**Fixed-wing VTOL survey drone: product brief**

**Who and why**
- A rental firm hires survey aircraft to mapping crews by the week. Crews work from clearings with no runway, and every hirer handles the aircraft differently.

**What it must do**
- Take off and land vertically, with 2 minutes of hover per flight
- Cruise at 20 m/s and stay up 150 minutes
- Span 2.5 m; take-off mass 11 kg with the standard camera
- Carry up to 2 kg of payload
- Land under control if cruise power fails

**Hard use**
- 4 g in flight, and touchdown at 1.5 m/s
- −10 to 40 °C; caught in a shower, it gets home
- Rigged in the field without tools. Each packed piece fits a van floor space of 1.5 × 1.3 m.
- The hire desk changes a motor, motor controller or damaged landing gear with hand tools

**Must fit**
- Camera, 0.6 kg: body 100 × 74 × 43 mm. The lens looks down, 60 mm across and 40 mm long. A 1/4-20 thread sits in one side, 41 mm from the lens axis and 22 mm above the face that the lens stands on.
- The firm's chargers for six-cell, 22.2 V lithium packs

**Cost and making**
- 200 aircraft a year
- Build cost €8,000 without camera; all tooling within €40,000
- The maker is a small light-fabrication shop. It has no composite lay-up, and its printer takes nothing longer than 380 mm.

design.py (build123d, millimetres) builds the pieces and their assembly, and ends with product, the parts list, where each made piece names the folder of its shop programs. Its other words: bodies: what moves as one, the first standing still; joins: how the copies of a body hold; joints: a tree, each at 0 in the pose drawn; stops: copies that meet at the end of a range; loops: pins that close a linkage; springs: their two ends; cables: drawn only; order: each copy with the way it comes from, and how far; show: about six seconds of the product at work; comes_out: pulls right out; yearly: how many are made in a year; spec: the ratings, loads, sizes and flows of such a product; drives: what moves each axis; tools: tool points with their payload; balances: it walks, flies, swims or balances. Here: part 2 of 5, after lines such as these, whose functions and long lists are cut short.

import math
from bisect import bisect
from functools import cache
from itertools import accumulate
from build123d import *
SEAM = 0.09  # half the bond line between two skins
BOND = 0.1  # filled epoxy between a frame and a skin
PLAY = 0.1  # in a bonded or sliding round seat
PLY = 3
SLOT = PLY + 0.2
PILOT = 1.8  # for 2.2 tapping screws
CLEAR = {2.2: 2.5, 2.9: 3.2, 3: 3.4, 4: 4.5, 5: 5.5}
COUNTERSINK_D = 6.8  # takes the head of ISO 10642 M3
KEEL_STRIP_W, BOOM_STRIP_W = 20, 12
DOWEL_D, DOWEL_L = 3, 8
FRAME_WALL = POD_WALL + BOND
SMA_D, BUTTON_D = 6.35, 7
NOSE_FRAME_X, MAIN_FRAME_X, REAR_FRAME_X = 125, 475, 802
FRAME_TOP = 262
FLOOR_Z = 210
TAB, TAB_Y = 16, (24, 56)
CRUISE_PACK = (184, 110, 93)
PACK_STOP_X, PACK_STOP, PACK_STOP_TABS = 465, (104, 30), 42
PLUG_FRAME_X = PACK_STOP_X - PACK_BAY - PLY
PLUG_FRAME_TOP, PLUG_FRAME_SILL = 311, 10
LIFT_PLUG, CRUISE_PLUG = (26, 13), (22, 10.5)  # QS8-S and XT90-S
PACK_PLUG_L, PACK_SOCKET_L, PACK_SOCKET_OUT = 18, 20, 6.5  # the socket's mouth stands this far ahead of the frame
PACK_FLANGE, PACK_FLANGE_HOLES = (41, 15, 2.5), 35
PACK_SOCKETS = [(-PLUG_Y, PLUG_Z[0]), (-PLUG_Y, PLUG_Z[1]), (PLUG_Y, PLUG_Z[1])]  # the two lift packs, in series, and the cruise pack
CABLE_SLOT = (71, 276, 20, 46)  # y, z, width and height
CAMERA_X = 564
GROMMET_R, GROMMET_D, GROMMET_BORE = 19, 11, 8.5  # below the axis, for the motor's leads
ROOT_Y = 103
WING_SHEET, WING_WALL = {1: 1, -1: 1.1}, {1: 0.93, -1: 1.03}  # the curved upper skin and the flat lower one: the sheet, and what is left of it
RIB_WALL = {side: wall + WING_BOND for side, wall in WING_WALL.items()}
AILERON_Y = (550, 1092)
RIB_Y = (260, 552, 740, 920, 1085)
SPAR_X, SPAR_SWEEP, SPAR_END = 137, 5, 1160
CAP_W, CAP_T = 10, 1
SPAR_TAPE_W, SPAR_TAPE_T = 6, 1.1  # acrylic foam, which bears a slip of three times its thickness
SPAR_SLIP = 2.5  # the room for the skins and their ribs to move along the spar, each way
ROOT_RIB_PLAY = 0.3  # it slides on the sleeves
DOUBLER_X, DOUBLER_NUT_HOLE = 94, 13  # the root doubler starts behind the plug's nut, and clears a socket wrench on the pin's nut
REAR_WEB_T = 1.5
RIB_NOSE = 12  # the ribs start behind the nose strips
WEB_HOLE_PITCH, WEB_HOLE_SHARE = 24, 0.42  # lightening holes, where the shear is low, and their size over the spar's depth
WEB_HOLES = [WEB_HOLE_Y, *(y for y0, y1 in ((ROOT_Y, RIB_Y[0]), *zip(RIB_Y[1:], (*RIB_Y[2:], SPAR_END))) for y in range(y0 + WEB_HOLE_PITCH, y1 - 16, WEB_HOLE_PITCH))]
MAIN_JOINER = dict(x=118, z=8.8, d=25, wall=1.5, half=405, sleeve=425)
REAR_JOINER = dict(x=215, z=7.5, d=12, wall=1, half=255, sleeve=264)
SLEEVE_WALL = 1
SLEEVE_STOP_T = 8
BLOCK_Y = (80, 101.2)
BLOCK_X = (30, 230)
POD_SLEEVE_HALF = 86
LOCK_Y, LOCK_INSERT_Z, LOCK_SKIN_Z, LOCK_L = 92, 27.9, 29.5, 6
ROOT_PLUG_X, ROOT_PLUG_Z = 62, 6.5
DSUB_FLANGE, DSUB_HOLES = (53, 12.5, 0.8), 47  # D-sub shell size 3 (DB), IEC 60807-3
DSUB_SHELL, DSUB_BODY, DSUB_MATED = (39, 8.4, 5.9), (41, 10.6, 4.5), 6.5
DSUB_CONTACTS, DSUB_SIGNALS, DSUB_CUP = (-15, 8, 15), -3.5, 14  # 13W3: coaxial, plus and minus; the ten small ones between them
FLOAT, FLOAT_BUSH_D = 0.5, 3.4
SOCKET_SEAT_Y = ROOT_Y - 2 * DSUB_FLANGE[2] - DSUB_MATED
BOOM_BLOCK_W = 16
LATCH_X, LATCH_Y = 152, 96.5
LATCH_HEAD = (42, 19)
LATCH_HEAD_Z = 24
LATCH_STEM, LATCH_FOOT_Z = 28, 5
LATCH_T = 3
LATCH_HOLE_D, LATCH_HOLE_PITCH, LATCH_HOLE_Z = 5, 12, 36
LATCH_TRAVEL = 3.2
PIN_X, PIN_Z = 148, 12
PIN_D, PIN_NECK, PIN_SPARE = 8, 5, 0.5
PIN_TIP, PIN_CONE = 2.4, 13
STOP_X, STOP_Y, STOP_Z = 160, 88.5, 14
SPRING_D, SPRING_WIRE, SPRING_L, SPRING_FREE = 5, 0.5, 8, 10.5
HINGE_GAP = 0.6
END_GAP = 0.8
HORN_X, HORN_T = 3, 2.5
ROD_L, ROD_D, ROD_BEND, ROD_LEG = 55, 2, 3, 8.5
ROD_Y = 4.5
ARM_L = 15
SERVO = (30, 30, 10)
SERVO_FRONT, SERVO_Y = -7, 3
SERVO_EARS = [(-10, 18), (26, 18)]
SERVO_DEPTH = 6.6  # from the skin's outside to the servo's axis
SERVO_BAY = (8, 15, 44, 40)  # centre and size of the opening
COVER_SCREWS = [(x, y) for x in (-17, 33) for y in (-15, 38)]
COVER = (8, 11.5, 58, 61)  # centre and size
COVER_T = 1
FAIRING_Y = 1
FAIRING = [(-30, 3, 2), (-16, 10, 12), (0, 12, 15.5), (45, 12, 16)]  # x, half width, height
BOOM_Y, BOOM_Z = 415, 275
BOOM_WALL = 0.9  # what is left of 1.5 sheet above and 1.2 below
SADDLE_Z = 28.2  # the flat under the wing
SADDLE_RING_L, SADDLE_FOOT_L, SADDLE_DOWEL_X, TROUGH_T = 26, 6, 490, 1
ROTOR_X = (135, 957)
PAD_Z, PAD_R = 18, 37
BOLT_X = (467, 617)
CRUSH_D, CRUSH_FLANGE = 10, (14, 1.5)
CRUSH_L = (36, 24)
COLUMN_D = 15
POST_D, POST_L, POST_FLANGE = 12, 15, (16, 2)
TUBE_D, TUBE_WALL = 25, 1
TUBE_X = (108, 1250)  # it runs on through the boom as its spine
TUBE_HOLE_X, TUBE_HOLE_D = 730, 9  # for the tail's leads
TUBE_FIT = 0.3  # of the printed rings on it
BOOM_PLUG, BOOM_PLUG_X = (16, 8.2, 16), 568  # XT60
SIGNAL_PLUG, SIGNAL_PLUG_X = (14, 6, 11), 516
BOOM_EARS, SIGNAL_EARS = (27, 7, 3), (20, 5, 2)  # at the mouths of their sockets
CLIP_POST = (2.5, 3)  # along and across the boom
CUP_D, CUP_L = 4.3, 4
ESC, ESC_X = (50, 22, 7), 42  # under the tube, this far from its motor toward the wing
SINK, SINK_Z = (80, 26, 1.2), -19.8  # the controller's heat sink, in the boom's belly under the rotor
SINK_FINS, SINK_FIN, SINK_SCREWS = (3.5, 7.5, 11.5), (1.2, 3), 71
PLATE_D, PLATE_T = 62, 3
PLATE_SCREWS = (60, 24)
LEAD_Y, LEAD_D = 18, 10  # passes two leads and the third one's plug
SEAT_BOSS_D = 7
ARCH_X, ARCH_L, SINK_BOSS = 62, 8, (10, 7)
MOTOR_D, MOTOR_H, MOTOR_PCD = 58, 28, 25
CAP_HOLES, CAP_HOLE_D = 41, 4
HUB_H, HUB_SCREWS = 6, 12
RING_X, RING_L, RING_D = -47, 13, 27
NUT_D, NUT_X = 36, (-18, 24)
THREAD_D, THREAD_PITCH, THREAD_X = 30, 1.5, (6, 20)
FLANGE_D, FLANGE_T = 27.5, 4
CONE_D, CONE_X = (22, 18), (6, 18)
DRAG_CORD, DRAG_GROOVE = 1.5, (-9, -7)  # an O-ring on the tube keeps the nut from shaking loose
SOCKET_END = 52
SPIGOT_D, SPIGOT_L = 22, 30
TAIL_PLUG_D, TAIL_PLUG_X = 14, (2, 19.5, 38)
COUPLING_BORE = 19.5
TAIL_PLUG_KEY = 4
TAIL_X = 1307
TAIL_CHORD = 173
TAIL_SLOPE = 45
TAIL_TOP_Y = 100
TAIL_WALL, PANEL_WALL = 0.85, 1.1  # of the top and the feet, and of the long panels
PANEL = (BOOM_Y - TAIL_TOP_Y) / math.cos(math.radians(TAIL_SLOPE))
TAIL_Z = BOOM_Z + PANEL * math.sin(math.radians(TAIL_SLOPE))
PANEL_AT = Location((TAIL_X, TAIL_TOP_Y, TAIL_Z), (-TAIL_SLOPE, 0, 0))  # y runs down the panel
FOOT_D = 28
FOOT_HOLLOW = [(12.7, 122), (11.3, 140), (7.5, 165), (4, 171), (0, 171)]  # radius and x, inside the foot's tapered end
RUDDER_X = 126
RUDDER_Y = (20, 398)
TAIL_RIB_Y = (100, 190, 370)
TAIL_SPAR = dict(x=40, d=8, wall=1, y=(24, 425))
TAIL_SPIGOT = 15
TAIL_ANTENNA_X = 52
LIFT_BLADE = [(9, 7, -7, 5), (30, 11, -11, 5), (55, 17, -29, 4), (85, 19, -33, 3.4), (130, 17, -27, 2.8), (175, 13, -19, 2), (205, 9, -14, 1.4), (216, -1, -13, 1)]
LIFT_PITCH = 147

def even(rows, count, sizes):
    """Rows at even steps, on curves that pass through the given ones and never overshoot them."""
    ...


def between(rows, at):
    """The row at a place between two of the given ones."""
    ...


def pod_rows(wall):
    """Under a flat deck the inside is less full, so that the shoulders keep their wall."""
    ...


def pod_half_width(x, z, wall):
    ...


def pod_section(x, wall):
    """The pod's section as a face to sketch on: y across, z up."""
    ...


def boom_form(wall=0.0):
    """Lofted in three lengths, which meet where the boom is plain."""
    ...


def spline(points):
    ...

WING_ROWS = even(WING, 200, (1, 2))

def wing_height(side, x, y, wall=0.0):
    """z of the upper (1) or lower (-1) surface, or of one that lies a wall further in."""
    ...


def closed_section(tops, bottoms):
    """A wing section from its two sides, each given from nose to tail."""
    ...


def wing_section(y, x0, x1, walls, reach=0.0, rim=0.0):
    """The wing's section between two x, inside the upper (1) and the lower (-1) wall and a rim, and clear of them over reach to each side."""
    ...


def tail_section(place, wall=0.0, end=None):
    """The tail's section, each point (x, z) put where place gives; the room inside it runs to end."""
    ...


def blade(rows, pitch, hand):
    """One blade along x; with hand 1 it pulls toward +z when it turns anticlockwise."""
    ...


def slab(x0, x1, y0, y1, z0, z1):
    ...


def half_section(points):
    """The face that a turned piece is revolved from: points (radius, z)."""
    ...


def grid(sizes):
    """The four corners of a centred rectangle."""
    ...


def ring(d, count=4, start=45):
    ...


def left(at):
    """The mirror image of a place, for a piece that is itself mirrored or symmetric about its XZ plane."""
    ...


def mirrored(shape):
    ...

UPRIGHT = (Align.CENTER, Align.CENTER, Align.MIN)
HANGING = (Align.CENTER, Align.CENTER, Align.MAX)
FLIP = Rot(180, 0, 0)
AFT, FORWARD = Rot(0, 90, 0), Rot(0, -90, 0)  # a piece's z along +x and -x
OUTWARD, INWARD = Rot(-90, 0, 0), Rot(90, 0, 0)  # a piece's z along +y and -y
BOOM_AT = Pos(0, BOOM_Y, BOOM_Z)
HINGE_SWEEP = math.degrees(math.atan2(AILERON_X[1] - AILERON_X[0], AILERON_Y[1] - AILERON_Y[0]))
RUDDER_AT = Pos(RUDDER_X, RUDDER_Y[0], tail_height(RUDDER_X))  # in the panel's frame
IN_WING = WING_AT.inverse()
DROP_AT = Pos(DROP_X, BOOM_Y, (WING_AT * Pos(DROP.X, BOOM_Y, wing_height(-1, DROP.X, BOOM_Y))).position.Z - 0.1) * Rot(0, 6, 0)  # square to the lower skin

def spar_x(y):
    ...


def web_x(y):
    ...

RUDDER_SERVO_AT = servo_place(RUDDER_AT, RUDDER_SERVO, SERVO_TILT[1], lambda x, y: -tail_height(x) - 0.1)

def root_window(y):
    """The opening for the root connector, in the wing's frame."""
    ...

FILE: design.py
# ---------------------------------------------------------------- servo installation, about the servo's axis

FRAME_Z = RIB_WALL[-1] - SERVO_DEPTH


def servo_pilots():
    """Pilot holes for the screws of the cover and of the servo's ears."""
    return [*(Solid.make_cylinder(PILOT / 2, 9, Plane((x, y, -SERVO_DEPTH - 1))) for x, y in COVER_SCREWS),
            *(Solid.make_cylinder(PILOT / 2, 6, Plane((x, y, 0))) for x, y in SERVO_EARS)]


@cache
def make_right_servo_frame():
    with BuildPart() as frame:
        with BuildSketch(Plane.XY.offset(FRAME_Z)):
            with Locations(COVER[:2]):
                RectangleRounded(COVER[2] - 1, COVER[3] - 1, 4)
        extrude(amount=2.2)
        with Locations(*[(x, y, FRAME_Z) for x, y in COVER_SCREWS]):
            Cylinder(2.8, 5.5, align=UPRIGHT)
        with Locations(*[(x + math.copysign(2.2, x), y, FRAME_Z) for x, y in SERVO_EARS]):
            Box(9.8, 10, 6.5 - FRAME_Z, align=UPRIGHT)
        with BuildSketch(Plane.XY.offset(1)):
            with Locations(SERVO_BAY[:2]):
                RectangleRounded(*SERVO_BAY[2:], 3)
        extrude(amount=-10, mode=Mode.SUBTRACT)
        add(servo_pilots(), mode=Mode.SUBTRACT)
    return frame.part


def make_left_servo_frame():
    return mirrored(make_right_servo_frame())


def fairing(wall):
    """The half cone over the servo's arm and the pushrod, open aft."""
    wires = []
    for x, half, high in even(FAIRING, 12, (1, 2)):
        x += wall * (1 + max(0, -x / 30))
        top = [(x, FAIRING_Y + (half - wall) * math.cos(a), -SERVO_DEPTH + wall * 0.2 - (high + COVER_T - wall * 0.8) * math.sin(a)) for a in (k * math.pi / 8 for k in range(9))]
        wires.append(Wire([spline(top), Edge.make_line(top[-1], top[0])]))
    return Solid.make_loft(wires)


@cache
def make_right_servo_cover():
    with BuildPart() as cover:
        with BuildSketch(Plane.XY.offset(-SERVO_DEPTH)):
            with Locations(COVER[:2]):
                RectangleRounded(*COVER[2:], 4)
            with Locations(*COVER_SCREWS):
                Circle(CLEAR[2.2] / 2, mode=Mode.SUBTRACT)
        extrude(amount=-COVER_T)
        add(fairing(0))
        add(fairing(COVER_T), mode=Mode.SUBTRACT)
    return cover.part


def make_left_servo_cover():
    return mirrored(make_right_servo_cover())


def make_servo():
    with BuildPart() as case:
        with BuildSketch(Plane.XY.offset(SERVO_Y)):
            with Locations((SERVO_FRONT + SERVO[0] / 2, 0)):
                RectangleRounded(SERVO[0], SERVO[2], 1)
        extrude(amount=SERVO[1])
        with BuildSketch(Plane.XZ):
            with Locations((SERVO_FRONT + SERVO[0] / 2, SERVO_EARS[0][1])):
                SlotCenterToCenter(SERVO_EARS[1][0] - SERVO_EARS[0][0], 6.6)
            with Locations(*SERVO_EARS):
                Circle(CLEAR[2.2] / 2, mode=Mode.SUBTRACT)
        extrude(amount=1, both=True)
        Cylinder(2.55, SERVO_Y + 6, align=UPRIGHT, mode=Mode.SUBTRACT)
    return case.part


def make_servo_arm():
    with BuildPart() as arm:
        with BuildSketch():
            Circle(4)
            with Locations((ARM_L, 0)):
                Circle(2.8)
            make_hull()
            with Locations((ARM_L, 0)):
                Circle(ROD_D / 2 + 0.03, mode=Mode.SUBTRACT)
        extrude(amount=HORN_T / 2, both=True)
        Cylinder(2.5, SERVO_Y + 5.9, align=UPRIGHT)
    return arm.part


def make_pushrod():
    with BuildPart() as rod:
        with BuildLine() as path:
            FilletPolyline((0, 0, ROD_Y - ROD_LEG), (0, 0, ROD_Y), (ROD_L, 0, ROD_Y), (ROD_L, 0, ROD_Y - ROD_LEG), radius=ROD_BEND)
        with BuildSketch(Plane.XY.offset(ROD_Y - ROD_LEG)):
            Circle(ROD_D / 2)
        sweep(path=path.line)
    return rod.part


def make_rod_keeper():
    return tube(5, 1.5, 0.8)


# ---------------------------------------------------------------- inside the wing

def cap_z(side, y):
    """The outer face of the upper (1) or lower (-1) spar cap."""
    return wing_height(side, spar_x(y), y, WING_WALL[side] + SPAR_TAPE_T)


def spar_middle(y):
    return (cap_z(1, y) + cap_z(-1, y)) / 2


def spar_notches(y, slot):
    """What a rib leaves free for the two caps and the upper half of the web."""
    with BuildSketch() as notches:
        for side in (1, -1):
            with Locations((spar_x(y), cap_z(side, y) + side * (5 - CAP_T - 0.1))):
                Rectangle(CAP_W + slot - PLY + 0.2, 10)
        with Locations((spar_x(y), spar_middle(y) + 15)):
            Rectangle(slot, 30)
    return notches.sketch


def lightening(y, x0, x1, rim=4.5):
    with BuildSketch() as hole:
        for x, way in ((x0, 1), (x1, -1)):
            r = 0
            for _ in range(4):
                top, bottom = (wing_height(side, x + way * r, y, RIB_WALL[side] + rim) for side in (1, -1))
                r = (top - bottom) / 2
            with Locations((x + way * r, (top + bottom) / 2)):
                Circle(r)
        make_hull()
    return hole.sketch


def sleeve_d(joiner):
    return joiner["d"] + 2 * SLEEVE_WALL


def rib(y):
    nose, tail = between(WING_ROWS, y)[1], web_x(y) - REAR_WEB_T / 2 - 0.15
    sleeves = [j for j in (MAIN_JOINER, REAR_JOINER) if j["sleeve"] > y]
    with BuildPart() as part:
        with BuildSketch(Plane.XZ):
            add(wing_section(y, nose + RIB_NOSE, tail, RIB_WALL, PLY / 2))
            add(spar_notches(y, SLOT + (0.3 if sleeves else 0.8)), mode=Mode.SUBTRACT)
            for joiner in sleeves:
                with Locations((joiner["x"], joiner["z"])):
                    Circle((sleeve_d(joiner) + PLAY) / 2, mode=Mode.SUBTRACT)
            add(lightening(y, nose + RIB_NOSE + 6, MAIN_JOINER["x"] - 20 if sleeves else spar_x(y) - 10), mode=Mode.SUBTRACT)
            add(lightening(y, spar_x(y) + 10, REAR_JOINER["x"] - 13 if sleeves else tail - 14, 4), mode=Mode.SUBTRACT)
        extrude(amount=PLY / 2, both=True)
    return part.part


def make_root_rib():
    y = ROOT_Y + PLY / 2
    with BuildPart() as part:
        with BuildSketch(Plane.XZ):
            add(wing_section(y, 5, 280, RIB_WALL, PLY / 2))
            for joiner in (MAIN_JOINER, REAR_JOINER):
                with Locations((joiner["x"], joiner["z"])):
                    Circle((sleeve_d(joiner) + ROOT_RIB_PLAY) / 2, mode=Mode.SUBTRACT)
            with Locations((PIN_X, PIN_Z)):
                Circle(2.1, mode=Mode.SUBTRACT)
            with Locations((ROOT_PLUG_X, ROOT_PLUG_Z)):
                RectangleRounded(DSUB_BODY[0] + 0.4, DSUB_BODY[1] + 0.4, 2, mode=Mode.SUBTRACT)
                SlotCenterToCenter(DSUB_HOLES, 3.2, mode=Mode.SUBTRACT)
            add(lightening(y, PIN_X + 12, REAR_JOINER["x"] - 13), mode=Mode.SUBTRACT)
        extrude(amount=PLY / 2, both=True)
    return part.part


def make_root_doubler():
    """Two are glued flat on the root rib, with their face grain along the chord. The three hand the wing's twist from the skins to the joiners, and slide on the sleeves."""
    y = ROOT_Y + 1.5 * PLY
    with BuildPart() as part:
        with BuildSketch(Plane.XZ):
            add(wing_section(y, DOUBLER_X, web_x(y) - REAR_WEB_T / 2 - 0.15, RIB_WALL, PLY / 2))
            for joiner in (MAIN_JOINER, REAR_JOINER):
                with Locations((joiner["x"], joiner["z"])):
                    Circle((sleeve_d(joiner) + ROOT_RIB_PLAY) / 2, mode=Mode.SUBTRACT)
            with Locations((PIN_X, PIN_Z)):
                Circle(DOUBLER_NUT_HOLE / 2, mode=Mode.SUBTRACT)
        extrude(amount=PLY / 2, both=True)
    return part.part


def make_sleeve_rib():
    return rib(RIB_Y[0])


def make_aileron_rib():
    return rib(RIB_Y[1])


def make_servo_rib():
    return rib(RIB_Y[2])


def make_outer_rib():
    return rib(RIB_Y[3])


def make_tip_rib():
    return rib(RIB_Y[4])


def strip(sweep_angle, y1, top, bottom, gap=2 * PLY + SPAR_SLIP):
    """The side view of a swept spanwise member, from a gap behind the root rib to y1. The spar's gap takes the two doublers and the slip."""
    y0 = ROOT_Y + PLY + gap
    ys = [y0 + (y1 - y0) * k / 24 for k in range(25)]
    return Face(closed_section(*([((y - ROOT_Y) / math.cos(math.radians(sweep_angle)), edge(y)) for y in ys] for edge in (top, bottom))))


def make_spar_web():
    """Bonded in the sleeve rib and the boom rib. The outer ribs go with the skins, and slide in its wider slots."""
    along = lambda y: (y - ROOT_Y) / math.cos(math.radians(SPAR_SWEEP))
    with BuildPart() as web:
        with BuildSketch(Plane.XZ):
            add(strip(SPAR_SWEEP, SPAR_END, lambda y: cap_z(1, y) - CAP_T - 0.1, lambda y: cap_z(-1, y) + CAP_T + 0.1))
            for y, width in ((RIB_Y[0], PLY + 0.5), (BOOM_Y, BOOM_BLOCK_W + 0.5), *((y, PLY + 2 * SPAR_SLIP) for y in RIB_Y[1:])):
                with Locations((along(y), spar_middle(y) + 0.1 - 15)):
                    Rectangle(width, 30, mode=Mode.SUBTRACT)
            for y in WEB_HOLES:
                with Locations((along(y), spar_middle(y))):
                    Circle(round(WEB_HOLE_SHARE * (cap_z(1, y) - cap_z(-1, y))) / 2, mode=Mode.SUBTRACT)
        extrude(amount=PLY / 2, both=True)
    return web.part


def spar_cap(side):
    """A straight strip, drawn as it lies bonded on the web's edge."""
    with BuildPart() as cap:
        with BuildSketch(Plane.XZ):
            add(strip(SPAR_SWEEP, SPAR_END, lambda y: cap_z(side, y), lambda y: cap_z(side, y) - side * CAP_T))
        extrude(amount=CAP_W / 2, both=True)
    return cap.part


def make_upper_spar_cap():
    return spar_cap(1)


def make_lower_spar_cap():
    return spar_cap(-1)


def spar_tape(side):
    """A straight length, drawn as it lies on a cap."""
    with BuildPart() as tape:
        with BuildSketch(Plane.XZ):
            add(strip(SPAR_SWEEP, SPAR_END, lambda y: cap_z(side, y) + side * SPAR_TAPE_T, lambda y: cap_z(side, y)))
        extrude(amount=SPAR_TAPE_W / 2, both=True)
    return tape.part


def make_upper_spar_tape():
    return spar_tape(1)


def make_lower_spar_tape():
    return spar_tape(-1)


def make_rear_web():
    """Of ABS, so that it grows and shrinks with the skins."""
    with BuildPart() as web:
        with BuildSketch(Plane.XZ):
            add(strip(HINGE_SWEEP, AILERON_Y[1], *(lambda y, side=side: wing_height(side, web_x(y) + REAR_WEB_T / 2, y, RIB_WALL[side]) for side in (1, -1)), gap=0.5))
        extrude(amount=REAR_WEB_T / 2, both=True)
    return web.part


def make_boom_rib():
    """The strong rib at the sleeve's end. Its two columns pass through both skins, and are clamped between the crush sleeves' flanges and the boom's saddle."""
    here = Pos(0, -BOOM_Y, 0) * IN_WING
    nose, tail = between(WING_ROWS, BOOM_Y)[1] + RIB_NOSE + 1, web_x(BOOM_Y - BOOM_BLOCK_W / 2) - REAR_WEB_T / 2 - 0.1
    columns = [here * BOOM_AT * Pos(x, 0, SADDLE_Z) for x in BOLT_X]
    with BuildPart() as block:
        with BuildSketch(Plane.XZ):
            add(wing_section(BOOM_Y, nose, tail, RIB_WALL, BOOM_BLOCK_W / 2))
            add(spar_notches(BOOM_Y, SLOT + 1.6), mode=Mode.SUBTRACT)
            with Locations((MAIN_JOINER["x"], MAIN_JOINER["z"])):
                Circle((sleeve_d(MAIN_JOINER) + PLAY) / 2, mode=Mode.SUBTRACT)
            add(lightening(BOOM_Y, nose + 6, 74), mode=Mode.SUBTRACT)
            with Locations((145, 9)):
                Circle(7, mode=Mode.SUBTRACT)
            add(lightening(BOOM_Y, spar_x(BOOM_Y) + 12, 222, 5.5), mode=Mode.SUBTRACT)
        extrude(amount=BOOM_BLOCK_W / 2, both=True)
        with BuildSketch(Plane.XZ.offset(2)) as pockets:
            add(wing_section(BOOM_Y, nose + 2, tail - 2, RIB_WALL, BOOM_BLOCK_W / 2, 1.6))
            with Locations((MAIN_JOINER["x"], MAIN_JOINER["z"])):
                Circle(sleeve_d(MAIN_JOINER) / 2 + 2, mode=Mode.SUBTRACT)
            for x, width in ((spar_x(BOOM_Y), CAP_W + 5), *(((at * Pos(0, 0, 15)).position.X, COLUMN_D + 2) for at in columns)):
                with Locations((x, 0)):
                    Rectangle(width, 80, mode=Mode.SUBTRACT)
        extrude(amount=BOOM_BLOCK_W, mode=Mode.SUBTRACT)
        extrude(pockets.sketch.moved(Pos(0, 4, 0)), -BOOM_BLOCK_W, mode=Mode.SUBTRACT)
        for at, length in zip(columns, CRUSH_L):
            with Locations(at):
                Cylinder(COLUMN_D / 2, length - CRUSH_FLANGE[1], align=UPRIGHT)
                Cylinder((CRUSH_D + 2 * PLAY) / 2, length, align=UPRIGHT, mode=Mode.SUBTRACT)
        with Locations(here * DROP_AT):
            Cylinder(GROMMET_D / 2 + PLAY, 14, align=UPRIGHT, mode=Mode.SUBTRACT)
    return block.part


def tube(d, wall, length):
    with BuildPart() as part:
        with BuildSketch():
            Circle(d / 2)
            Circle(d / 2 - wall, mode=Mode.SUBTRACT)
        extrude(amount=length)
    return part.part


def sleeve(joiner, length):
    return tube(sleeve_d(joiner), SLEEVE_WALL - PLAY / 2, length)


def make_main_joiner():
    return tube(MAIN_JOINER["d"], MAIN_JOINER["wall"], 2 * MAIN_JOINER["half"])


def make_rear_joiner():
    return tube(REAR_JOINER["d"], REAR_JOINER["wall"], 2 * REAR_JOINER["half"])


def make_main_wing_sleeve():
    return sleeve(MAIN_JOINER, MAIN_JOINER["sleeve"] - ROOT_Y)


def make_rear_wing_sleeve():
    return sleeve(REAR_JOINER, REAR_JOINER["sleeve"] - ROOT_Y)


def make_main_pod_sleeve():
    return sleeve(MAIN_JOINER, 2 * POD_SLEEVE_HALF)


def make_rear_pod_sleeve():
    """One in each root block, so that the camera's bay is open while the wings are off."""
    return sleeve(REAR_JOINER, BLOCK_Y[1] - BLOCK_Y[0])


def sleeve_stop(joiner):
    """Closes a wing's sleeve, so that the joiner can't wander. Its foam gives when cold skins draw the sleeve in, by 1.1 at -10 degrees C."""
    with BuildPart() as stop:
        Cylinder(joiner["d"] / 2, SLEEVE_STOP_T, align=UPRIGHT)
    return stop.part


def make_sleeve_stop():
    return sleeve_stop(REAR_JOINER)


def make_main_sleeve_stop():
    return sleeve_stop(MAIN_JOINER)


def bush_section(d, bore, length, edge=0.3):
    """A turned bush with its four edges broken."""
    r, b = d / 2, bore / 2
    return [(b + edge, 0), (r - edge, 0), (r, edge), (r, length - edge), (r - edge, length), (b + edge, length), (b, length - edge), (b, edge)]


def revolved(points):
    with BuildPart() as part:
        revolve(half_section(points), Axis.Z)
    return part.part


def flanged_section(d, length, flange, edge=0.3):
    """The outside of a turned bush, from its plain end at z = 0 to its flange."""
    r, rim, under = d / 2, flange[0] / 2, length - flange[1]
    return [(r - edge, 0), (r, edge), (r, under), (rim, under), (rim, length - edge), (rim - edge, length)]


def flanged(d, bore, length, flange):
    return revolved([(bore / 2, 0), *flanged_section(d, length, flange), (bore / 2, length)])


CRUSH_BUSHES = [(CRUSH_D, CLEAR[5], length, CRUSH_FLANGE) for length in CRUSH_L]


def make_front_crush_sleeve():
    return flanged(*CRUSH_BUSHES[0])


def make_rear_crush_sleeve():
    return flanged(*CRUSH_BUSHES[1])


# ---------------------------------------------------------------- wing root and latch

PIN_THREAD_L = 10
PIN_GROOVE = (ROOT_Y - LATCH_Y - LATCH_T / 2 - 0.2, ROOT_Y - LATCH_Y + LATCH_T / 2 + 0.2)
PIN_L = round(PIN_GROOVE[1] + 1 + (PIN_D - PIN_TIP) / 2 / math.tan(math.radians(PIN_CONE)))
PIN_SECTION = [(0, -PIN_THREAD_L), (1.5, -PIN_THREAD_L), (2, 0.5 - PIN_THREAD_L), (2, 0), (PIN_D / 2, 0), (PIN_D / 2, PIN_GROOVE[0]), (PIN_NECK / 2, PIN_GROOVE[0]),
               (PIN_NECK / 2, PIN_GROOVE[1]), (PIN_D / 2, PIN_GROOVE[1]), (PIN_D / 2, PIN_GROOVE[1] + 1), (PIN_TIP / 2, PIN_L), (0, PIN_L)]


def make_latch_pin():
    """Its slender cone presses the latch down as the wing slides on; the latch springs up into its groove. Both get a film of silicone grease."""
    return revolved(PIN_SECTION)


def make_wing_latch():
    hole = PIN_D + 2 * PIN_SPARE
    low, high = PIN_Z - PIN_NECK / 2 - 0.2, PIN_Z + LATCH_TRAVEL + hole / 2
    with BuildPart() as latch:
        with BuildSketch(Plane.XZ):
            with Locations((0, LATCH_HEAD_Z + LATCH_HEAD[1] / 2)):
                RectangleRounded(*LATCH_HEAD, 3)
            with Locations((0, LATCH_FOOT_Z + 12)):
                RectangleRounded(LATCH_STEM, 24, 2)
            with Locations((0, LATCH_HOLE_Z)), GridLocations(LATCH_HOLE_PITCH, 0, 3, 1):
                Circle(LATCH_HOLE_D / 2, mode=Mode.SUBTRACT)
            with Locations((PIN_X - LATCH_X, (low + high) / 2)):
                SlotOverall(high - low, hole, rotation=90, mode=Mode.SUBTRACT)  # the cone rides on its round bottom
            with Locations((STOP_X - LATCH_X, STOP_Z + LATCH_TRAVEL / 2)):
                SlotCenterToCenter(LATCH_TRAVEL - 0.2, 3.2, rotation=90, mode=Mode.SUBTRACT)
        extrude(amount=LATCH_T / 2, both=True)
    return latch.part


def make_latch_spring():
    return tube(SPRING_D, SPRING_WIRE, SPRING_L)


@cache
def make_right_root_block():
    """Fills the wing stub, and carries the joiners, the latch and the root socket."""
    with BuildPart() as block:
        with BuildSketch(Plane.XZ.offset(-BLOCK_Y[1])):
            add(wing_section(ROOT_Y, *BLOCK_X, {1: FRAME_WALL, -1: FRAME_WALL}))
        extrude(amount=BLOCK_Y[1] - BLOCK_Y[0])
        chamfer(block.edges().group_by(Axis.Y)[-1].sort_by(SortBy.LENGTH)[-2:], 1.2)
        with BuildSketch(Plane.XZ.offset(-BLOCK_Y[1])):
            for joiner, d in ((MAIN_JOINER, MAIN_JOINER["d"] + 3 * PLAY), (REAR_JOINER, sleeve_d(REAR_JOINER) + 2 * PLAY)):
                with Locations((joiner["x"], joiner["z"])):
                    Circle(d / 2)
            with Locations((ROOT_PLUG_X, ROOT_PLUG_Z)):
                RectangleRounded(DSUB_BODY[0] + 3 * FLOAT, DSUB_BODY[1] + 3 * FLOAT, 2)
            add(lightening(ROOT_Y, LATCH_X + LATCH_HEAD[0] / 2 + 3, REAR_JOINER["x"] - 10, 2.5))
            with Locations((PIN_X, PIN_Z)):
                Circle(PIN_D / 2 + PIN_SPARE)
        extrude(amount=BLOCK_Y[1] - BLOCK_Y[0], mode=Mode.SUBTRACT)
        extrude(root_window(SOCKET_SEAT_Y), 10, mode=Mode.SUBTRACT)
        add([slab(x0, MAIN_FRAME_X + PLY / 2 + BOND, 0, y, 280, 360).moved(IN_WING) for x0, y in ((400, SOCKET_SEAT_Y - 2), (MAIN_FRAME_X - PLY / 2 - BOND, 96))], mode=Mode.SUBTRACT)
        add(slab(MAIN_JOINER["x"] + 17, REAR_JOINER["x"] - 10, 0, STOP_Y - 1, -20, 40), mode=Mode.SUBTRACT)
        with Locations(*[Pos(ROOT_PLUG_X + k * DSUB_HOLES / 2, SOCKET_SEAT_Y, ROOT_PLUG_Z) * INWARD for k in (-1, 1)]):
            with Locations((0, 0, 1)):
                Cylinder(2.2, 5.5, align=UPRIGHT)
            Cylinder(PILOT / 2, 7, align=UPRIGHT, mode=Mode.SUBTRACT)
        with Locations(Pos(MAIN_JOINER["x"], POD_SLEEVE_HALF + 0.2, MAIN_JOINER["z"]) * INWARD):
            Cylinder((sleeve_d(MAIN_JOINER) + PLAY) / 2, 10, align=UPRIGHT, mode=Mode.SUBTRACT)
        for width, z in ((LATCH_STEM, LATCH_FOOT_Z), (LATCH_HEAD[0], LATCH_HEAD_Z)):
            with Locations((LATCH_X, LATCH_Y, z - LATCH_TRAVEL - 0.5)):
                Box(width + 0.6, LATCH_T + 0.6, 40, align=UPRIGHT, mode=Mode.SUBTRACT)
        with Locations((LATCH_X, LATCH_Y, LATCH_FOOT_Z - SPRING_L)):
            Cylinder(SPRING_D / 2 + 0.35, 40, align=UPRIGHT, mode=Mode.SUBTRACT)
        with Locations(Pos(STOP_X, STOP_Y, STOP_Z) * OUTWARD):
            Cylinder(1.53, 15, align=UPRIGHT, mode=Mode.SUBTRACT)
        with Locations((MAIN_JOINER["x"], LOCK_Y, LOCK_INSERT_Z)):  # the lock screw holds the shell on the block; its hole is blind, and stops short of the joiner
            Cylinder(4, 2, align=HANGING)
            Cylinder(2, 5.2, align=HANGING, mode=Mode.SUBTRACT)
    return block.part


def make_left_root_block():
    return mirrored(make_right_root_block())


def plug(w, t, length, nose, corner=2.3):
    """A keyed plug: its body below z = 0, its contacts' housing above."""
    with BuildPart() as part:
        with BuildSketch():
            RectangleRounded(w, t, corner)
        extrude(amount=-length)
        with BuildSketch() as housing:
            Rectangle(w - 3.2, t - 3.2)
            chamfer(housing.vertices().group_by(Axis.X)[-1], min(1.5, corner))
        extrude(amount=nose)
    return part.part


def socket(w, t, length, depth, corner=2.3):
    """The socket for that plug, above z = 0."""
    with BuildPart() as part:
        with BuildSketch():
            RectangleRounded(w, t, corner)
        extrude(amount=length)
        with BuildSketch() as cavity:
            Rectangle(w - 3.1, t - 3.1)
            chamfer(cavity.vertices().group_by(Axis.X)[-1], min(1.5, corner))
        extrude(amount=depth, mode=Mode.SUBTRACT)
    return part.part


def d_outline(grow):
    """A D-sub's mating face, its ends 10 degrees off square."""
    with BuildSketch() as outline:
        Trapezoid(DSUB_SHELL[0] + 2.4 * grow + 0.6, DSUB_SHELL[1] + 2 * grow, 80)
        fillet(outline.vertices(), 2.4 + grow)
    return outline.sketch


def d_sub(hole):
    """A 13W3's flange above z = 0, and its body and solder cups below."""
    with BuildPart() as part:
        with BuildSketch():
            RectangleRounded(*DSUB_FLANGE[:2], 1)
            with GridLocations(DSUB_HOLES, 0, 2, 1):
                Circle(hole / 2, mode=Mode.SUBTRACT)
        extrude(amount=DSUB_FLANGE[2])
        with BuildSketch():
            RectangleRounded(*DSUB_BODY[:2], 2.5)
        extrude(amount=-DSUB_BODY[2])
        with Locations(*[(x, 0) for x in DSUB_CONTACTS]):
            Cylinder(2.7, DSUB_CUP, align=HANGING)
        with Locations((DSUB_SIGNALS, 0)):
            Box(13, 4, DSUB_CUP - 5, align=HANGING)
    return part.part


def make_root_plug():
    with BuildPart() as part:
        add(d_sub(3.1))
        with Locations((0, 0, DSUB_FLANGE[2])):
            add(extrude(d_outline(0.4) - d_outline(0), DSUB_SHELL[2], (0, 0, 1), mode=Mode.PRIVATE))
    return part.part


def make_root_socket():
    """Floats on two bushes, so that the joiners carry the wing; its nose has a lead-in."""
    with BuildPart() as part:
        add(d_sub(FLOAT_BUSH_D + 2 * FLOAT))
        extrude(d_outline(-0.1).moved(Location((0, 0, DSUB_FLANGE[2]), (0, 0, 180))), DSUB_MATED - 0.4, (0, 0, 1))
        chamfer(part.edges().group_by(Axis.Z)[-1], 1)
    return part.part


FLOAT_BUSH_L = DSUB_FLANGE[2] + 0.8


def make_float_bush():
    return revolved([(1.15, 0), (FLOAT_BUSH_D / 2, 0), (FLOAT_BUSH_D / 2, FLOAT_BUSH_L - 0.6), (2.9, FLOAT_BUSH_L - 0.6), (2.9, FLOAT_BUSH_L), (1.15, FLOAT_BUSH_L)])


def with_cups(body, z, align):
    with BuildPart() as part:
        add(body)
        with Locations((-3.6, 0, z), (3.6, 0, z)):
            Cylinder(CUP_D / 2, CUP_L, align=align)
    return part.part


def with_ears(body, ears, z, holes, hole_d):
    """A panel socket: its body, and from z up a flange with a hole in each ear."""
    with BuildPart() as part:
        with BuildSketch(Plane.XY.offset(z)):
            SlotOverall(*ears[:2])
            size = body.bounding_box().size
            Rectangle(size.X - 2, size.Y - 2, mode=Mode.SUBTRACT)
            with GridLocations(holes, 0, 2, 1):
                Circle(hole_d / 2, mode=Mode.SUBTRACT)
        extrude(amount=ears[2])
        add(body)
    return part.part


def make_boom_plug():
    return with_cups(plug(*BOOM_PLUG[:2], BOOM_PLUG[2] / 2, 7.5, 1.5), -BOOM_PLUG[2] / 2, HANGING)


def make_boom_socket():
    return with_cups(with_ears(socket(*BOOM_PLUG, 8, 1.5), BOOM_EARS, 0, BOOM_EARS[0] - 6, 2.5), BOOM_PLUG[2], UPRIGHT)


def make_signal_plug():
    return plug(*SIGNAL_PLUG[:2], 5, 6, 1)

def make_signal_socket():
    return with_ears(socket(*SIGNAL_PLUG, 6.5, 1), SIGNAL_EARS, 0, SIGNAL_EARS[0] - 3.4, 1.6)


PACK_EARS = [(-PACK_FLANGE_HOLES / 2, 0), (PACK_FLANGE_HOLES / 2, 0)]


def pack_socket(size):
    return with_ears(socket(*size, PACK_SOCKET_L, 10.5), PACK_FLANGE, PACK_SOCKET_OUT - PACK_FLANGE[2], PACK_FLANGE_HOLES, 3.2)


def make_lift_plug():
    return plug(*LIFT_PLUG, PACK_PLUG_L, 10)


def make_lift_socket():
    return pack_socket(LIFT_PLUG)


def make_cruise_plug():
    return plug(*CRUISE_PLUG, PACK_PLUG_L, 10)


def make_cruise_socket():
    return pack_socket(CRUISE_PLUG)


# ---------------------------------------------------------------- booms

DECK_Z, DECK_W = TUBE_D / 2 + 2, 12
RING_R, RING_BORE_R = TUBE_D / 2 + 2, (TUBE_D + TUBE_FIT) / 2
DOWEL_X, DOWEL_Z = (ROTOR_X[0], SADDLE_DOWEL_X, ROTOR_X[1]), 8.8  # the pins that place and clock both seats and the saddle


def make_boom_tube():
    with BuildPart() as part:
        add(tube(TUBE_D, TUBE_WALL, TUBE_X[1] - TUBE_X[0]))
        for x, d in ((TUBE_HOLE_X, TUBE_HOLE_D), *((x, DOWEL_D + PLAY / 2) for x in DOWEL_X)):
            with Locations(Pos(0, 0, x - TUBE_X[0]) * FORWARD):
                Cylinder(d / 2, TUBE_D, align=UPRIGHT, mode=Mode.SUBTRACT)
    return part.part


def make_tube_grommet():
    return grommet(TUBE_HOLE_D, TUBE_HOLE_D - 2, 2.2)


def tube_way(x0, x1):
    """The bore of a printed piece that lies on the tube from x0 to x1, with a lead-in at each end."""
    r = RING_BORE_R
    return revolved([(0, x0 - 9), (r + 0.6, x0 - 9), (r + 0.6, x0), (r, x0 + 0.6), (r, x1 - 0.6), (r + 0.6, x1), (r + 0.6, x1 + 9), (0, x1 + 9)]).moved(AFT)


def clip(x, size, ears):
    """Holds a socket on the saddle's deck. Its ears drop between four posts, which take the push and the pull of the plug; two sprung cheeks keep it down."""
    half, top, (long, wide) = size[0] / 2 + PLAY, DECK_Z + size[1] + PLAY, CLIP_POST
    front, behind = x - PLAY - long, x + ears[2] + PLAY + long
    cheek = [(half, DECK_Z), (half, top - 0.7), (half - 0.5, top), (half, top + 1.2), (half + 1, top + 1.2), (half + 1, DECK_Z - 1.5)]
    with BuildPart() as part:
        with BuildSketch(Plane.YZ.offset(behind + 1)):
            Polygon(*cheek, *[(-y, z) for y, z in reversed(cheek)], align=None)
        extrude(amount=x + size[2] - behind - 1, dir=(1, 0, 0))
        add(slab(front, behind, -half - wide, half + wide, DECK_Z - 5, top))
        add(slab(front, behind, -half - PLAY, half + PLAY, DECK_Z - PLAY, top), mode=Mode.SUBTRACT)
        add(slab(front + long, behind - long, -20, 20, DECK_Z - PLAY, top), mode=Mode.SUBTRACT)
    return part.part


def make_boom_saddle():
    """Pinned and bonded on the tube: two rings that hold the posts, joined by a trough below and a deck with clips for both sockets above, and feet on the lower shell."""
    ends = BOLT_X[0] - SADDLE_RING_L / 2, BOLT_X[1] + SADDLE_RING_L / 2
    with BuildPart() as saddle:
        add([slab(x, x + SADDLE_FOOT_L, -20, 20, -25, -6) for x in (ends[0], ends[1] - SADDLE_FOOT_L)])
        add(boom_form(BOOM_WALL + BOND), mode=Mode.INTERSECT)
        add(slab(*BOLT_X, -DECK_W / 2, DECK_W / 2, 8, DECK_Z - 0.1))
        with BuildSketch(Plane.YZ.offset(BOLT_X[0])):
            Circle(RING_BORE_R + TROUGH_T)
            split(bisect_by=Plane.XZ)
        extrude(amount=BOLT_X[1] - BOLT_X[0])
        with Locations(*[Pos(x, 0, 0) * AFT for x in BOLT_X]):
            Cylinder(RING_R, SADDLE_RING_L)
        with Locations(*[(x, 0, 7) for x in BOLT_X]):
            Cone(10.8, COLUMN_D / 2 + 0.5, SADDLE_Z - 7, align=UPRIGHT)
        add([clip(BOOM_PLUG_X, BOOM_PLUG, BOOM_EARS), clip(SIGNAL_PLUG_X, SIGNAL_PLUG, SIGNAL_EARS)])
        with Locations((SADDLE_DOWEL_X, 0, DOWEL_Z)):
            Cylinder(3.5, DOWEL_L, align=UPRIGHT)
            Cylinder((DOWEL_D + PLAY) / 2, DOWEL_L, align=UPRIGHT, mode=Mode.SUBTRACT)
        add(tube_way(*ends), mode=Mode.SUBTRACT)
        with Locations(*[(x, 0, SADDLE_Z - POST_L + POST_FLANGE[1]) for x in BOLT_X]):
            Cylinder(POST_D / 2 + PLAY, POST_L, align=UPRIGHT, mode=Mode.SUBTRACT)
            Cylinder(POST_FLANGE[0] / 2 + 2 * PLAY, 40, align=HANGING, mode=Mode.SUBTRACT)
    return saddle.part


POST_BUSH = (POST_D, 5, POST_L, POST_FLANGE)


def make_saddle_post():
    """Tapped M5. The bolt clamps the crush sleeve on its end, metal to metal, and the saddle hangs on its flange."""
    return flanged(*POST_BUSH)


SEAT_Z = PAD_Z - BOOM_WALL - BOND
SINK_HOLES = [(-SINK_SCREWS / 2, 0), (SINK_SCREWS / 2, 0)]


def make_motor_seat():
    """Pinned and bonded on the tube. Its bosses carry the motor plate through the shell; its frame in the belly takes the heat sink, and hangs from an arch over the tube."""
    half, x0, x1 = PLATE_SCREWS[0] / 2 + 4, ESC_X - SINK[0] / 2 - 1, ESC_X + SINK[0] / 2 + 1
    with BuildPart() as seat:
        with BuildSketch(Plane.XY.offset(SINK_Z)):
            with Locations((ESC_X, 0)):
                RectangleRounded(x1 - x0, SINK[1] + 1, 2.3)
                RectangleRounded(SINK_SCREWS - 6, ESC[1] + 1.4, 1.5, mode=Mode.SUBTRACT)
        extrude(amount=7)
        with BuildSketch(Plane.XZ):
            Polygon((x0 - 1, SINK_Z + 2.5), (ESC_X - ESC[0] / 2, SINK_Z + 2.5), (x1 + 1, SINK_Z + 6.8), (x1 + 1, 0), (x0 - 1, 0), align=None)
        extrude(amount=SINK[1], both=True, mode=Mode.SUBTRACT)
        with Locations(Pos(ESC_X, 0, 0) * AFT):
            Cylinder(17.5, 100, mode=Mode.SUBTRACT)  # room for the leads
        with Locations(*[(ESC_X + x, y, SINK_Z) for x, y in SINK_HOLES]):
            Box(SINK_BOSS[0], SINK_BOSS[1], 9, align=UPRIGHT)
            Cylinder(PILOT / 2, 6.2, align=UPRIGHT, mode=Mode.SUBTRACT)
        with BuildSketch(Plane.XY.offset(SEAT_Z)):
            RectangleRounded(2 * half, PLATE_SCREWS[1] + 8, 4)
        extrude(amount=-7)
        with Locations(*[(0, y, SEAT_Z - 2) for y in (-13, 13)]):
            Box(PLATE_SCREWS[0] - 10, 16, 10, align=HANGING, mode=Mode.SUBTRACT)
        with Locations(AFT):
            Cylinder(RING_R, 24)
        with BuildSketch(Plane.YZ.offset(ARCH_X)):
            Circle(RING_R)
            Rectangle(SINK[1] + 1, -SINK_Z - 1, align=(Align.CENTER, Align.MAX))
            Rectangle(ESC[1] + 1.4, -SINK_Z, align=(Align.CENTER, Align.MAX), mode=Mode.SUBTRACT)
        extrude(amount=ARCH_L / 2, both=True)
        add(slab(half - 1, ARCH_X, -4, 4, 8, RING_R - 0.1))
        with Locations((0, LEAD_Y, SEAT_Z)):
            Cylinder(LEAD_D / 2, 6, mode=Mode.SUBTRACT)
        add(tube_way(-half, x1), mode=Mode.SUBTRACT)
        with Locations(*[(x, y, PAD_Z) for x, y in grid(PLATE_SCREWS)]):
            Cylinder(SEAT_BOSS_D / 2, 2, align=HANGING)
            Cylinder(2, 6.5, align=HANGING, mode=Mode.SUBTRACT)
        Cylinder((DOWEL_D + PLAY) / 2, PAD_Z, align=UPRIGHT, mode=Mode.SUBTRACT)
    return seat.part


def sink_section(size, fins, fin):
    """A finned profile: y across, z up from the face that the controller lies on."""
    half, base, (thick, high) = size[1] / 2, size[2], fin
    teeth = [point for y in fins for point in ((y - thick / 2, -base), (y - thick / 2, -base - high), (y + thick / 2, -base - high), (y + thick / 2, -base))]
    side = [*teeth, (half, -base), (half, 0)]
    return [*side, *((-y, z) for y, z in reversed(side))]


def heat_sink(size, fins, fin, holes):
    with BuildPart() as sink:
        with BuildSketch(Plane.YZ):
            Polygon(*sink_section(size, fins, fin), align=None)
        extrude(amount=size[0] / 2, both=True)
        with Locations(*holes):
            Cylinder(CLEAR[2.2] / 2, 10, mode=Mode.SUBTRACT)
    return sink.part


def make_heat_sink():
    return heat_sink(SINK, SINK_FINS, SINK_FIN, SINK_HOLES)


def motor_plate_blank():
    with BuildSketch() as blank:
        Circle(PLATE_D / 2)
        RectangleRounded(PLATE_SCREWS[0] + 9, PLATE_SCREWS[1] + 9, 4.5)
        with Locations(*grid(PLATE_SCREWS)):
            Circle(CLEAR[3] / 2, mode=Mode.SUBTRACT)
        with PolarLocations(LEAD_Y, 4):
            Circle(LEAD_D / 2 + 0.5, mode=Mode.SUBTRACT)  # for the leads and for air
        Circle(6, mode=Mode.SUBTRACT)
    return blank.face()


def make_motor_plate():
    with BuildPart() as plate:
        extrude(motor_plate_blank(), PLATE_T, (0, 0, 1))
        with Locations(*[Pos(x, y, 0) * FLIP for x, y in ring(MOTOR_PCD)]):
            CounterSinkHole(CLEAR[3] / 2, COUNTERSINK_D / 2, counter_sink_angle=90)
    return plate.part


BELL_Z = MOTOR_H - 5.5


def make_lift_stator():
    """Base, wound core and bearing tube; the base has 4 x M3 on a 25 circle."""
    with BuildPart() as stator:
        revolve(half_section([(5.5, 0), (28, 0), (28, 3.8), (16, 3.8), (16, 7.5), (25, 7.5), (25, 21.5), (7, 21.5), (7, 22), (4.03, 22), (4.03, 2), (5.5, 2)]), Axis.Z)
        with Locations(*ring(MOTOR_PCD)):
            Cylinder(1.5, 7, align=UPRIGHT, mode=Mode.SUBTRACT)
    return stator.part


def make_lift_rotor():
    return revolved([(25.4, 4.5), (MOTOR_D / 2, 4.5), (MOTOR_D / 2, BELL_Z), (25.4, BELL_Z)])


def make_lift_rotor_cap():
    """The bell's bright top with the shaft, its clip and the propeller's pilot."""
    with BuildPart() as cap:
        revolve(half_section([(0, 0.8), (5, 0.8), (5, 1.9), (4, 1.9), (4, BELL_Z), (MOTOR_D / 2, BELL_Z), (MOTOR_D / 2 - 1, BELL_Z + 2.5), (14, MOTOR_H), (2, MOTOR_H),
                              (2, MOTOR_H + HUB_H + 1), (0, MOTOR_H + HUB_H + 1)]), Axis.Z)
        with Locations(*[(x, y, MOTOR_H) for x, y in ring(HUB_SCREWS, 2, 0)]):
            Cylinder(1.5, 5, align=HANGING, mode=Mode.SUBTRACT)
        with Locations(*[(x, y, MOTOR_H) for x, y in ring(CAP_HOLES, 2, 90)]):
            Cylinder(CAP_HOLE_D / 2, MOTOR_H - BELL_Z, align=HANGING, mode=Mode.SUBTRACT)
    return cap.part


def propeller(rows, pitch, hand, hub_d, hub_h, holes):
    with BuildPart() as prop:
        Cylinder(hub_d / 2, hub_h, align=UPRIGHT)
        with Locations((0, 0, hub_h / 2 - 0.2)), PolarLocations(0, 2):
            add(blade(rows, pitch, hand))
        for x, d in holes:
            with Locations((x, 0)):
                Cylinder(d / 2, 40, mode=Mode.SUBTRACT)
    return prop.part


HUB_HOLES = [(0, 4.05), (-HUB_SCREWS / 2, 3.2), (HUB_SCREWS / 2, 3.2)]


def make_clockwise_propeller():
    return propeller(LIFT_BLADE, LIFT_PITCH, -1, 25, HUB_H, HUB_HOLES)


def make_anticlockwise_propeller():
    return propeller(LIFT_BLADE, LIFT_PITCH, 1, 25, HUB_H, HUB_HOLES)


def make_propeller_washer():
    with BuildPart() as washer:
        with BuildSketch():
            Circle(10)
            for x, d in HUB_HOLES:
                with Locations((x, 0)):
                    Circle(d / 2, mode=Mode.SUBTRACT)
        extrude(amount=2)
    return washer.part


def brick(length, width, height, edge):
    """A bought unit in a plain case, standing on z = 0."""
    with BuildPart() as part:
        Box(length, width, height, align=UPRIGHT)
        fillet(part.edges(), edge)
    return part.part


def make_lift_controller():
    return brick(*ESC, 1.5)


# ---------------------------------------------------------------- tail coupling, z aft from the tube's end

RING_BUSH = (RING_D, TUBE_D + PLAY, RING_L, 0.2)
TUBE_SPIGOT_R = TUBE_D / 2 - TUBE_WALL - PLAY / 2
PLUG_R = (TAIL_PLUG_D + PLAY) / 2
NUT_BORE_R, NUT_RELIEF_R = TUBE_D / 2 + 0.15, THREAD_D / 2 + 0.25
DRAG_R = TUBE_D / 2 + 0.8 * DRAG_CORD
CONE_OUTSIDE = [(TUBE_SPIGOT_R - 0.5, -SPIGOT_L), (TUBE_SPIGOT_R, 0.5 - SPIGOT_L), (TUBE_SPIGOT_R, 0), (FLANGE_D / 2, 0), (FLANGE_D / 2, FLANGE_T), (CONE_D[0] / 2, FLANGE_T),
                (CONE_D[0] / 2, CONE_X[0]), (CONE_D[1] / 2, CONE_X[1])]
CONE_INSIDE = [(PLUG_R, CONE_X[1]), (PLUG_R, -2), (COUPLING_BORE / 2, -2), (COUPLING_BORE / 2, -SPIGOT_L)]
NUT_OUTSIDE = [(FLANGE_D / 2, NUT_X[0]), (NUT_D / 2, -4), (NUT_D / 2, 15), (THREAD_D / 2 + 1.3, NUT_X[1])]
NUT_INSIDE = [(THREAD_D / 2 + 0.2, NUT_X[1]), (THREAD_D / 2, NUT_X[1] - 0.2), (THREAD_D / 2, THREAD_X[0]), (NUT_RELIEF_R, THREAD_X[0]), (NUT_RELIEF_R, 0), (NUT_BORE_R, 0),
              (NUT_BORE_R, DRAG_GROOVE[1]), (DRAG_R, DRAG_GROOVE[1]), (DRAG_R, DRAG_GROOVE[0]), (NUT_BORE_R, DRAG_GROOVE[0]), (NUT_BORE_R, NUT_X[0])]
SOCKET_OUTSIDE = [(THREAD_D / 2 - 1, THREAD_X[0]), (THREAD_D / 2, THREAD_X[0] + 1), (THREAD_D / 2, THREAD_X[1] - 1.25), (FLANGE_D / 2, THREAD_X[1]), (FLANGE_D / 2, SOCKET_END),
                  (SPIGOT_D / 2, SOCKET_END), (SPIGOT_D / 2, SOCKET_END + SPIGOT_L - 0.5), (SPIGOT_D / 2 - 0.5, SOCKET_END + SPIGOT_L)]
SOCKET_INSIDE = [(COUPLING_BORE / 2, SOCKET_END + SPIGOT_L), (COUPLING_BORE / 2, TAIL_PLUG_X[2]), (PLUG_R, TAIL_PLUG_X[2]), (PLUG_R, TAIL_PLUG_X[1]), (CONE_D[1] / 2 - 0.25, TAIL_PLUG_X[1]),
                 (CONE_D[0] / 2, CONE_X[0])]


def make_coupling_ring():
    """The loosened nut backs against it, and with its last turns pushes the socket off the cone."""
    return revolved(bush_section(*RING_BUSH))


def make_coupling_cone():
    return revolved(CONE_OUTSIDE + CONE_INSIDE)


def make_coupling_nut():
    """Knurled, M30 x 1.5; it bears on the cone's flange and draws the cone into the socket."""
    return revolved(NUT_OUTSIDE + NUT_INSIDE)


def make_drag_ring():
    with BuildPart() as o_ring:
        Torus((TUBE_D + DRAG_CORD) / 2, DRAG_CORD / 2)
    return o_ring.part


def make_coupling_socket():
    return revolved(SOCKET_OUTSIDE + SOCKET_INSIDE)


def keyed(d, z0, z1, play=0.0):
    """The tail plug's nose, with its flat."""
    with BuildPart() as nose:
        with Locations((0, 0, z0)):
            Cylinder(d / 2 + play, z1 - z0, align=UPRIGHT)
        split(bisect_by=Plane.YZ.offset(TAIL_PLUG_KEY + play), keep=Keep.BOTTOM)
    return nose.part


def make_tail_plug():
    z0, z1, _ = TAIL_PLUG_X
    with BuildPart() as part:
        with Locations((0, 0, z0)):
            Cylinder(TAIL_PLUG_D / 2, z1 - 1 - z0, align=UPRIGHT)
        add(keyed(10, z1 - 1, z1 + 7))
        chamfer(part.edges().group_by(Axis.Z)[-1], 0.8)
    return part.part


def make_tail_socket():
    _, z0, z1 = TAIL_PLUG_X
    with BuildPart() as part:
        with Locations((0, 0, z0)):
            Cylinder(TAIL_PLUG_D / 2, z1 - z0, align=UPRIGHT)
        add(keyed(10, z0, z0 + 8, PLAY), mode=Mode.SUBTRACT)
    return part.part


# ---------------------------------------------------------------- tail

# The printer takes no more than 380, so each panel is joined to the top and to its foot at the ruddervator's ends
TAIL_JOINTS = (RUDDER_Y[0] - END_GAP, RUDDER_Y[1] + END_GAP)
TAIL_ROOM_END = RUDDER_X - HINGE_GAP - PANEL_WALL - 0.2
FOOT_X = TUBE_X[1] + SOCKET_END - TAIL_X
TAIL_LEAD_X = 62
IN_TOP = Pos(-TAIL_X, 0, -TAIL_Z) * PANEL_AT  # the right panel, in the top's frame


def tail_prism(y0, y1, wall=0.0, end=TAIL_ROOM_END):
    return Solid.extrude(Face(tail_section(lambda x, z: (x, y0, z), wall, end)), (0, y1 - y0, 0))


def tail_spigot(y, way):
    """A hollow spigot from a joint into the panel, and its bore."""
    return [tail_prism(y - way * (1 + 2 * k), y + way * (TAIL_SPIGOT + k), PANEL_WALL + BOND + k, TAIL_ROOM_END - 10 - k) for k in (0, 1)]


def tail_room(y0, y1, ribs, wall=PANEL_WALL, end=TAIL_ROOM_END):
    """The hollow between two y, less the ribs, which have holes for the spar and the leads."""
    with BuildPart() as room:
        add(tail_prism(y0, y1, wall, end))
        with Locations(*[(TAIL_CHORD / 2, y, 0) for y in ribs]):
            Box(TAIL_CHORD, 1, 30, mode=Mode.SUBTRACT)
        with BuildSketch(Plane.XZ.offset(2 - min(ribs))):
            with Locations((TAIL_SPAR["x"], 0)):
                Circle((TAIL_SPAR["d"] + PLAY) / 2)
            with Locations((19, 0)):
                SlotOverall(20, 6)
            with Locations((76, 0)):
                SlotOverall(48, 7)
        extrude(amount=min(ribs) - max(ribs) - 4)
    return room.part


@cache
def make_right_tail_panel():
    servo = RUDDER_AT * RUDDER_SERVO_AT
    with BuildPart() as panel:
        add(tail_prism(TAIL_JOINTS[0] + SEAM, TAIL_JOINTS[1] - SEAM))
        split(bisect_by=Plane.YZ.offset(RUDDER_X - HINGE_GAP), keep=Keep.BOTTOM)
        add(tail_room(0, PANEL, TAIL_RIB_Y), mode=Mode.SUBTRACT)
        # the servo's bay: a flat land for the cover, and the frame behind it
        with BuildSketch(Plane(servo).offset(-SERVO_DEPTH)):
            with Locations(COVER[:2]):
                RectangleRounded(*COVER[2:], 4)
        extrude(amount=2)
        add(make_right_servo_frame().moved(servo))
        with BuildSketch(Plane(servo)):
            with Locations(SERVO_BAY[:2]):
                RectangleRounded(*SERVO_BAY[2:], 3)
        extrude(amount=-10, mode=Mode.SUBTRACT)
        add([pilot.moved(servo) for pilot in servo_pilots()], mode=Mode.SUBTRACT)
    return panel.part


def make_left_tail_panel():
    return mirrored(make_right_tail_panel())


def make_tail_foot():
    r, seat = FOOT_D / 2, (SPIGOT_D + PLAY) / 2
    spigot, bore = tail_spigot(TAIL_JOINTS[1], -1)
    with BuildPart() as foot:
        add(tail_prism(TAIL_JOINTS[1] + SEAM, PANEL))
        with BuildSketch(Plane((0, PANEL, 0))):
            with BuildLine():
                side = Polyline((TAIL_CHORD + 1, 0), (FOOT_X, 0), (FOOT_X, r), (105, r))
                Spline(side @ 1, (160, 9.5), (TAIL_CHORD + 1, 2.5), tangents=((1, 0), (0.4, -1)))
                Line((TAIL_CHORD + 1, 2.5), side @ 0)
            make_face()
        revolve(axis=Axis((0, PANEL, 0), (1, 0, 0)))
        # the spigot, the hollow, the coupling's seat and the leads' way up
        add(spigot)
        add(bore, mode=Mode.SUBTRACT)
        add(tail_room(TAIL_JOINTS[1] + 1.5, PANEL - r - 1, [TAIL_SPAR["y"][1] - 3], TAIL_WALL, 155), mode=Mode.SUBTRACT)
        with Locations(Pos(0, PANEL, 0) * AFT):
            add(revolved([(0, FOOT_X - 1), (seat, FOOT_X - 1), (seat, FOOT_X + SPIGOT_L + 1), (r - 1.2, FOOT_X + SPIGOT_L + 4), (r - 1.2, 105), *FOOT_HOLLOW]), mode=Mode.SUBTRACT)
        with Locations(Pos(TAIL_LEAD_X, PANEL - 6, 0) * INWARD):
            Cylinder(4, 11, align=UPRIGHT, mode=Mode.SUBTRACT)
    return foot.part


def tail_bend(y, wall=0.0, end=None):
    """The flat top with both knees, as far as y down each panel."""
    mitre = math.tan(math.radians(TAIL_SLOPE / 2))
    stations = [lambda x, z: (IN_TOP * Pos(x, y, z)).position, lambda x, z: Vector(x, TAIL_TOP_Y + mitre * z, z)]
    places = [*(lambda x, z, at=at: (x, -at(x, z).Y, at(x, z).Z) for at in stations), *stations[::-1]]
    return Solid.make_loft([tail_section(place, wall, end) for place in places], ruled=True)


def make_tail_top():
    spigot, bore = tail_spigot(TAIL_JOINTS[0], 1)
    panels = (left(IN_TOP) * FLIP, IN_TOP)
    with BuildPart() as top:
        add(tail_bend(TAIL_JOINTS[0] - SEAM))
        add(tail_bend(TAIL_JOINTS[0] - 1.5, TAIL_WALL, 155), mode=Mode.SUBTRACT)
        with Locations(*panels):
            add(spigot)
            add(bore, mode=Mode.SUBTRACT)
        with Locations((TAIL_ANTENNA_X, 0, 0)):
            Cylinder(3.25, 20, align=UPRIGHT, mode=Mode.SUBTRACT)
    return top.part


def make_tail_spar():
    return tube(TAIL_SPAR["d"], TAIL_SPAR["wall"], TAIL_SPAR["y"][1] - TAIL_SPAR["y"][0])


def make_tail_antenna():
    return revolved([(0, -7), (SMA_D / 2, -7), (SMA_D / 2, 0), (5, 0), (5, 3), (3.5, 3), (3.5, 19), (2.5, 21), (0, 21)])


# ---------------------------------------------------------------- frames and floors of the pod

def bulkhead(face_x, tabs, top, windows, rounds=()):
    """face_x: its smaller face. windows: (y, z, width, height, corner). rounds: (y, z, size)."""
    with BuildPart() as part:
        with BuildSketch():
            add(pod_section(face_x, FRAME_WALL))
            if top:
                with Locations((0, top + 100)):
                    Rectangle(300, 200, mode=Mode.SUBTRACT)
            if face_x < CAMERA_X:  # for the keel strip, and for water to run aft
                with Locations((0, between(pod_rows(FRAME_WALL), face_x)[2])):
                    RectangleRounded(KEEL_STRIP_W + 2, 8, 2, mode=Mode.SUBTRACT)
            with Locations(*[(side * y, FLOOR_Z - PLY / 2) for y in tabs for side in (-1, 1)]):
                Rectangle(TAB + 0.2, SLOT, mode=Mode.SUBTRACT)
            for y, z, width, height, corner in windows:
                with Locations((y, z)):
                    RectangleRounded(width, height, corner, mode=Mode.SUBTRACT)
            for y, z, d in rounds:
                with Locations((y, z)):
                    Circle(d / 2, mode=Mode.SUBTRACT)
        extrude(amount=PLY / 2, both=True)
    return part.part


def make_nose_bulkhead():
    return bulkhead(NOSE_FRAME_X - PLY / 2, TAB_Y[:1], FRAME_TOP, [(0, 194, 40, 12, 5)], [(-40, 238, 26), (40, 238, 26)])


def make_main_bulkhead():
    slots = [(side * CABLE_SLOT[0], *CABLE_SLOT[1:], 8) for side in (-1, 1)]
    return bulkhead(MAIN_FRAME_X, TAB_Y, None, [(0, 182, 90, 32, 15), (0, 319, 110, 30, 12), *slots])


def make_rear_bulkhead():
    """Takes the pusher's thrust. The motor's leads pass its lower window."""
    return bulkhead(REAR_FRAME_X + PLY / 2, TAB_Y[:1], None, [(0, 250, 80, 64, 20), (0, 193, 26, 14, 6)])


def make_plug_frame():
    """Its sill stops the cruise pack in front. The sockets are bolted to its posts, and their plugs pull forward into the open bay."""
    with BuildPart() as frame:
        with BuildSketch():
            add(pod_section(PLUG_FRAME_X - PLY / 2, FRAME_WALL))
            with Locations((0, FLOOR_Z)):
                Rectangle(300, PLUG_FRAME_TOP - FLOOR_Z, align=(Align.CENTER, Align.MIN), mode=Mode.INTERSECT)
            with Locations((0, FLOOR_Z + PLUG_FRAME_SILL)):
                RectangleRounded(CRUISE_PACK[1] + 5, 200, 3, align=(Align.CENTER, Align.MIN), mode=Mode.SUBTRACT)
            with Locations((-PACK_STOP_TABS, FLOOR_Z), (PACK_STOP_TABS, FLOOR_Z)):
                Rectangle(TAB, 2 * PLY)
            for spot, (high, wide) in zip(PACK_SOCKETS, (LIFT_PLUG, LIFT_PLUG, CRUISE_PLUG)):
                with Locations(spot):
                    RectangleRounded(wide + 0.3, high + 0.3, 2.4, mode=Mode.SUBTRACT)
                    with GridLocations(0, PACK_FLANGE_HOLES, 1, 2):
                        Circle(CLEAR[3] / 2, mode=Mode.SUBTRACT)
        extrude(amount=PLY / 2, both=True)
    return frame.part


def floor_blank(x0, x1, front_tabs, rear_tabs):
    """A floor between two bulkheads, out to the pod's walls, with its tabs."""
    xs = [x0 + (x1 - x0) * k / 12 for k in range(13)]
    with BuildSketch() as blank:
        add(Face(closed_section(*([(x, side * pod_half_width(x, FLOOR_Z - PLY, FRAME_WALL)) for x in xs] for side in (1, -1)))))
        with Locations(*[(x, side * y) for x, y in ((x0, front_tabs), (x1, rear_tabs)) for side in (-1, 1)]):
            Rectangle(2 * PLY, TAB)
    return blank.sketch
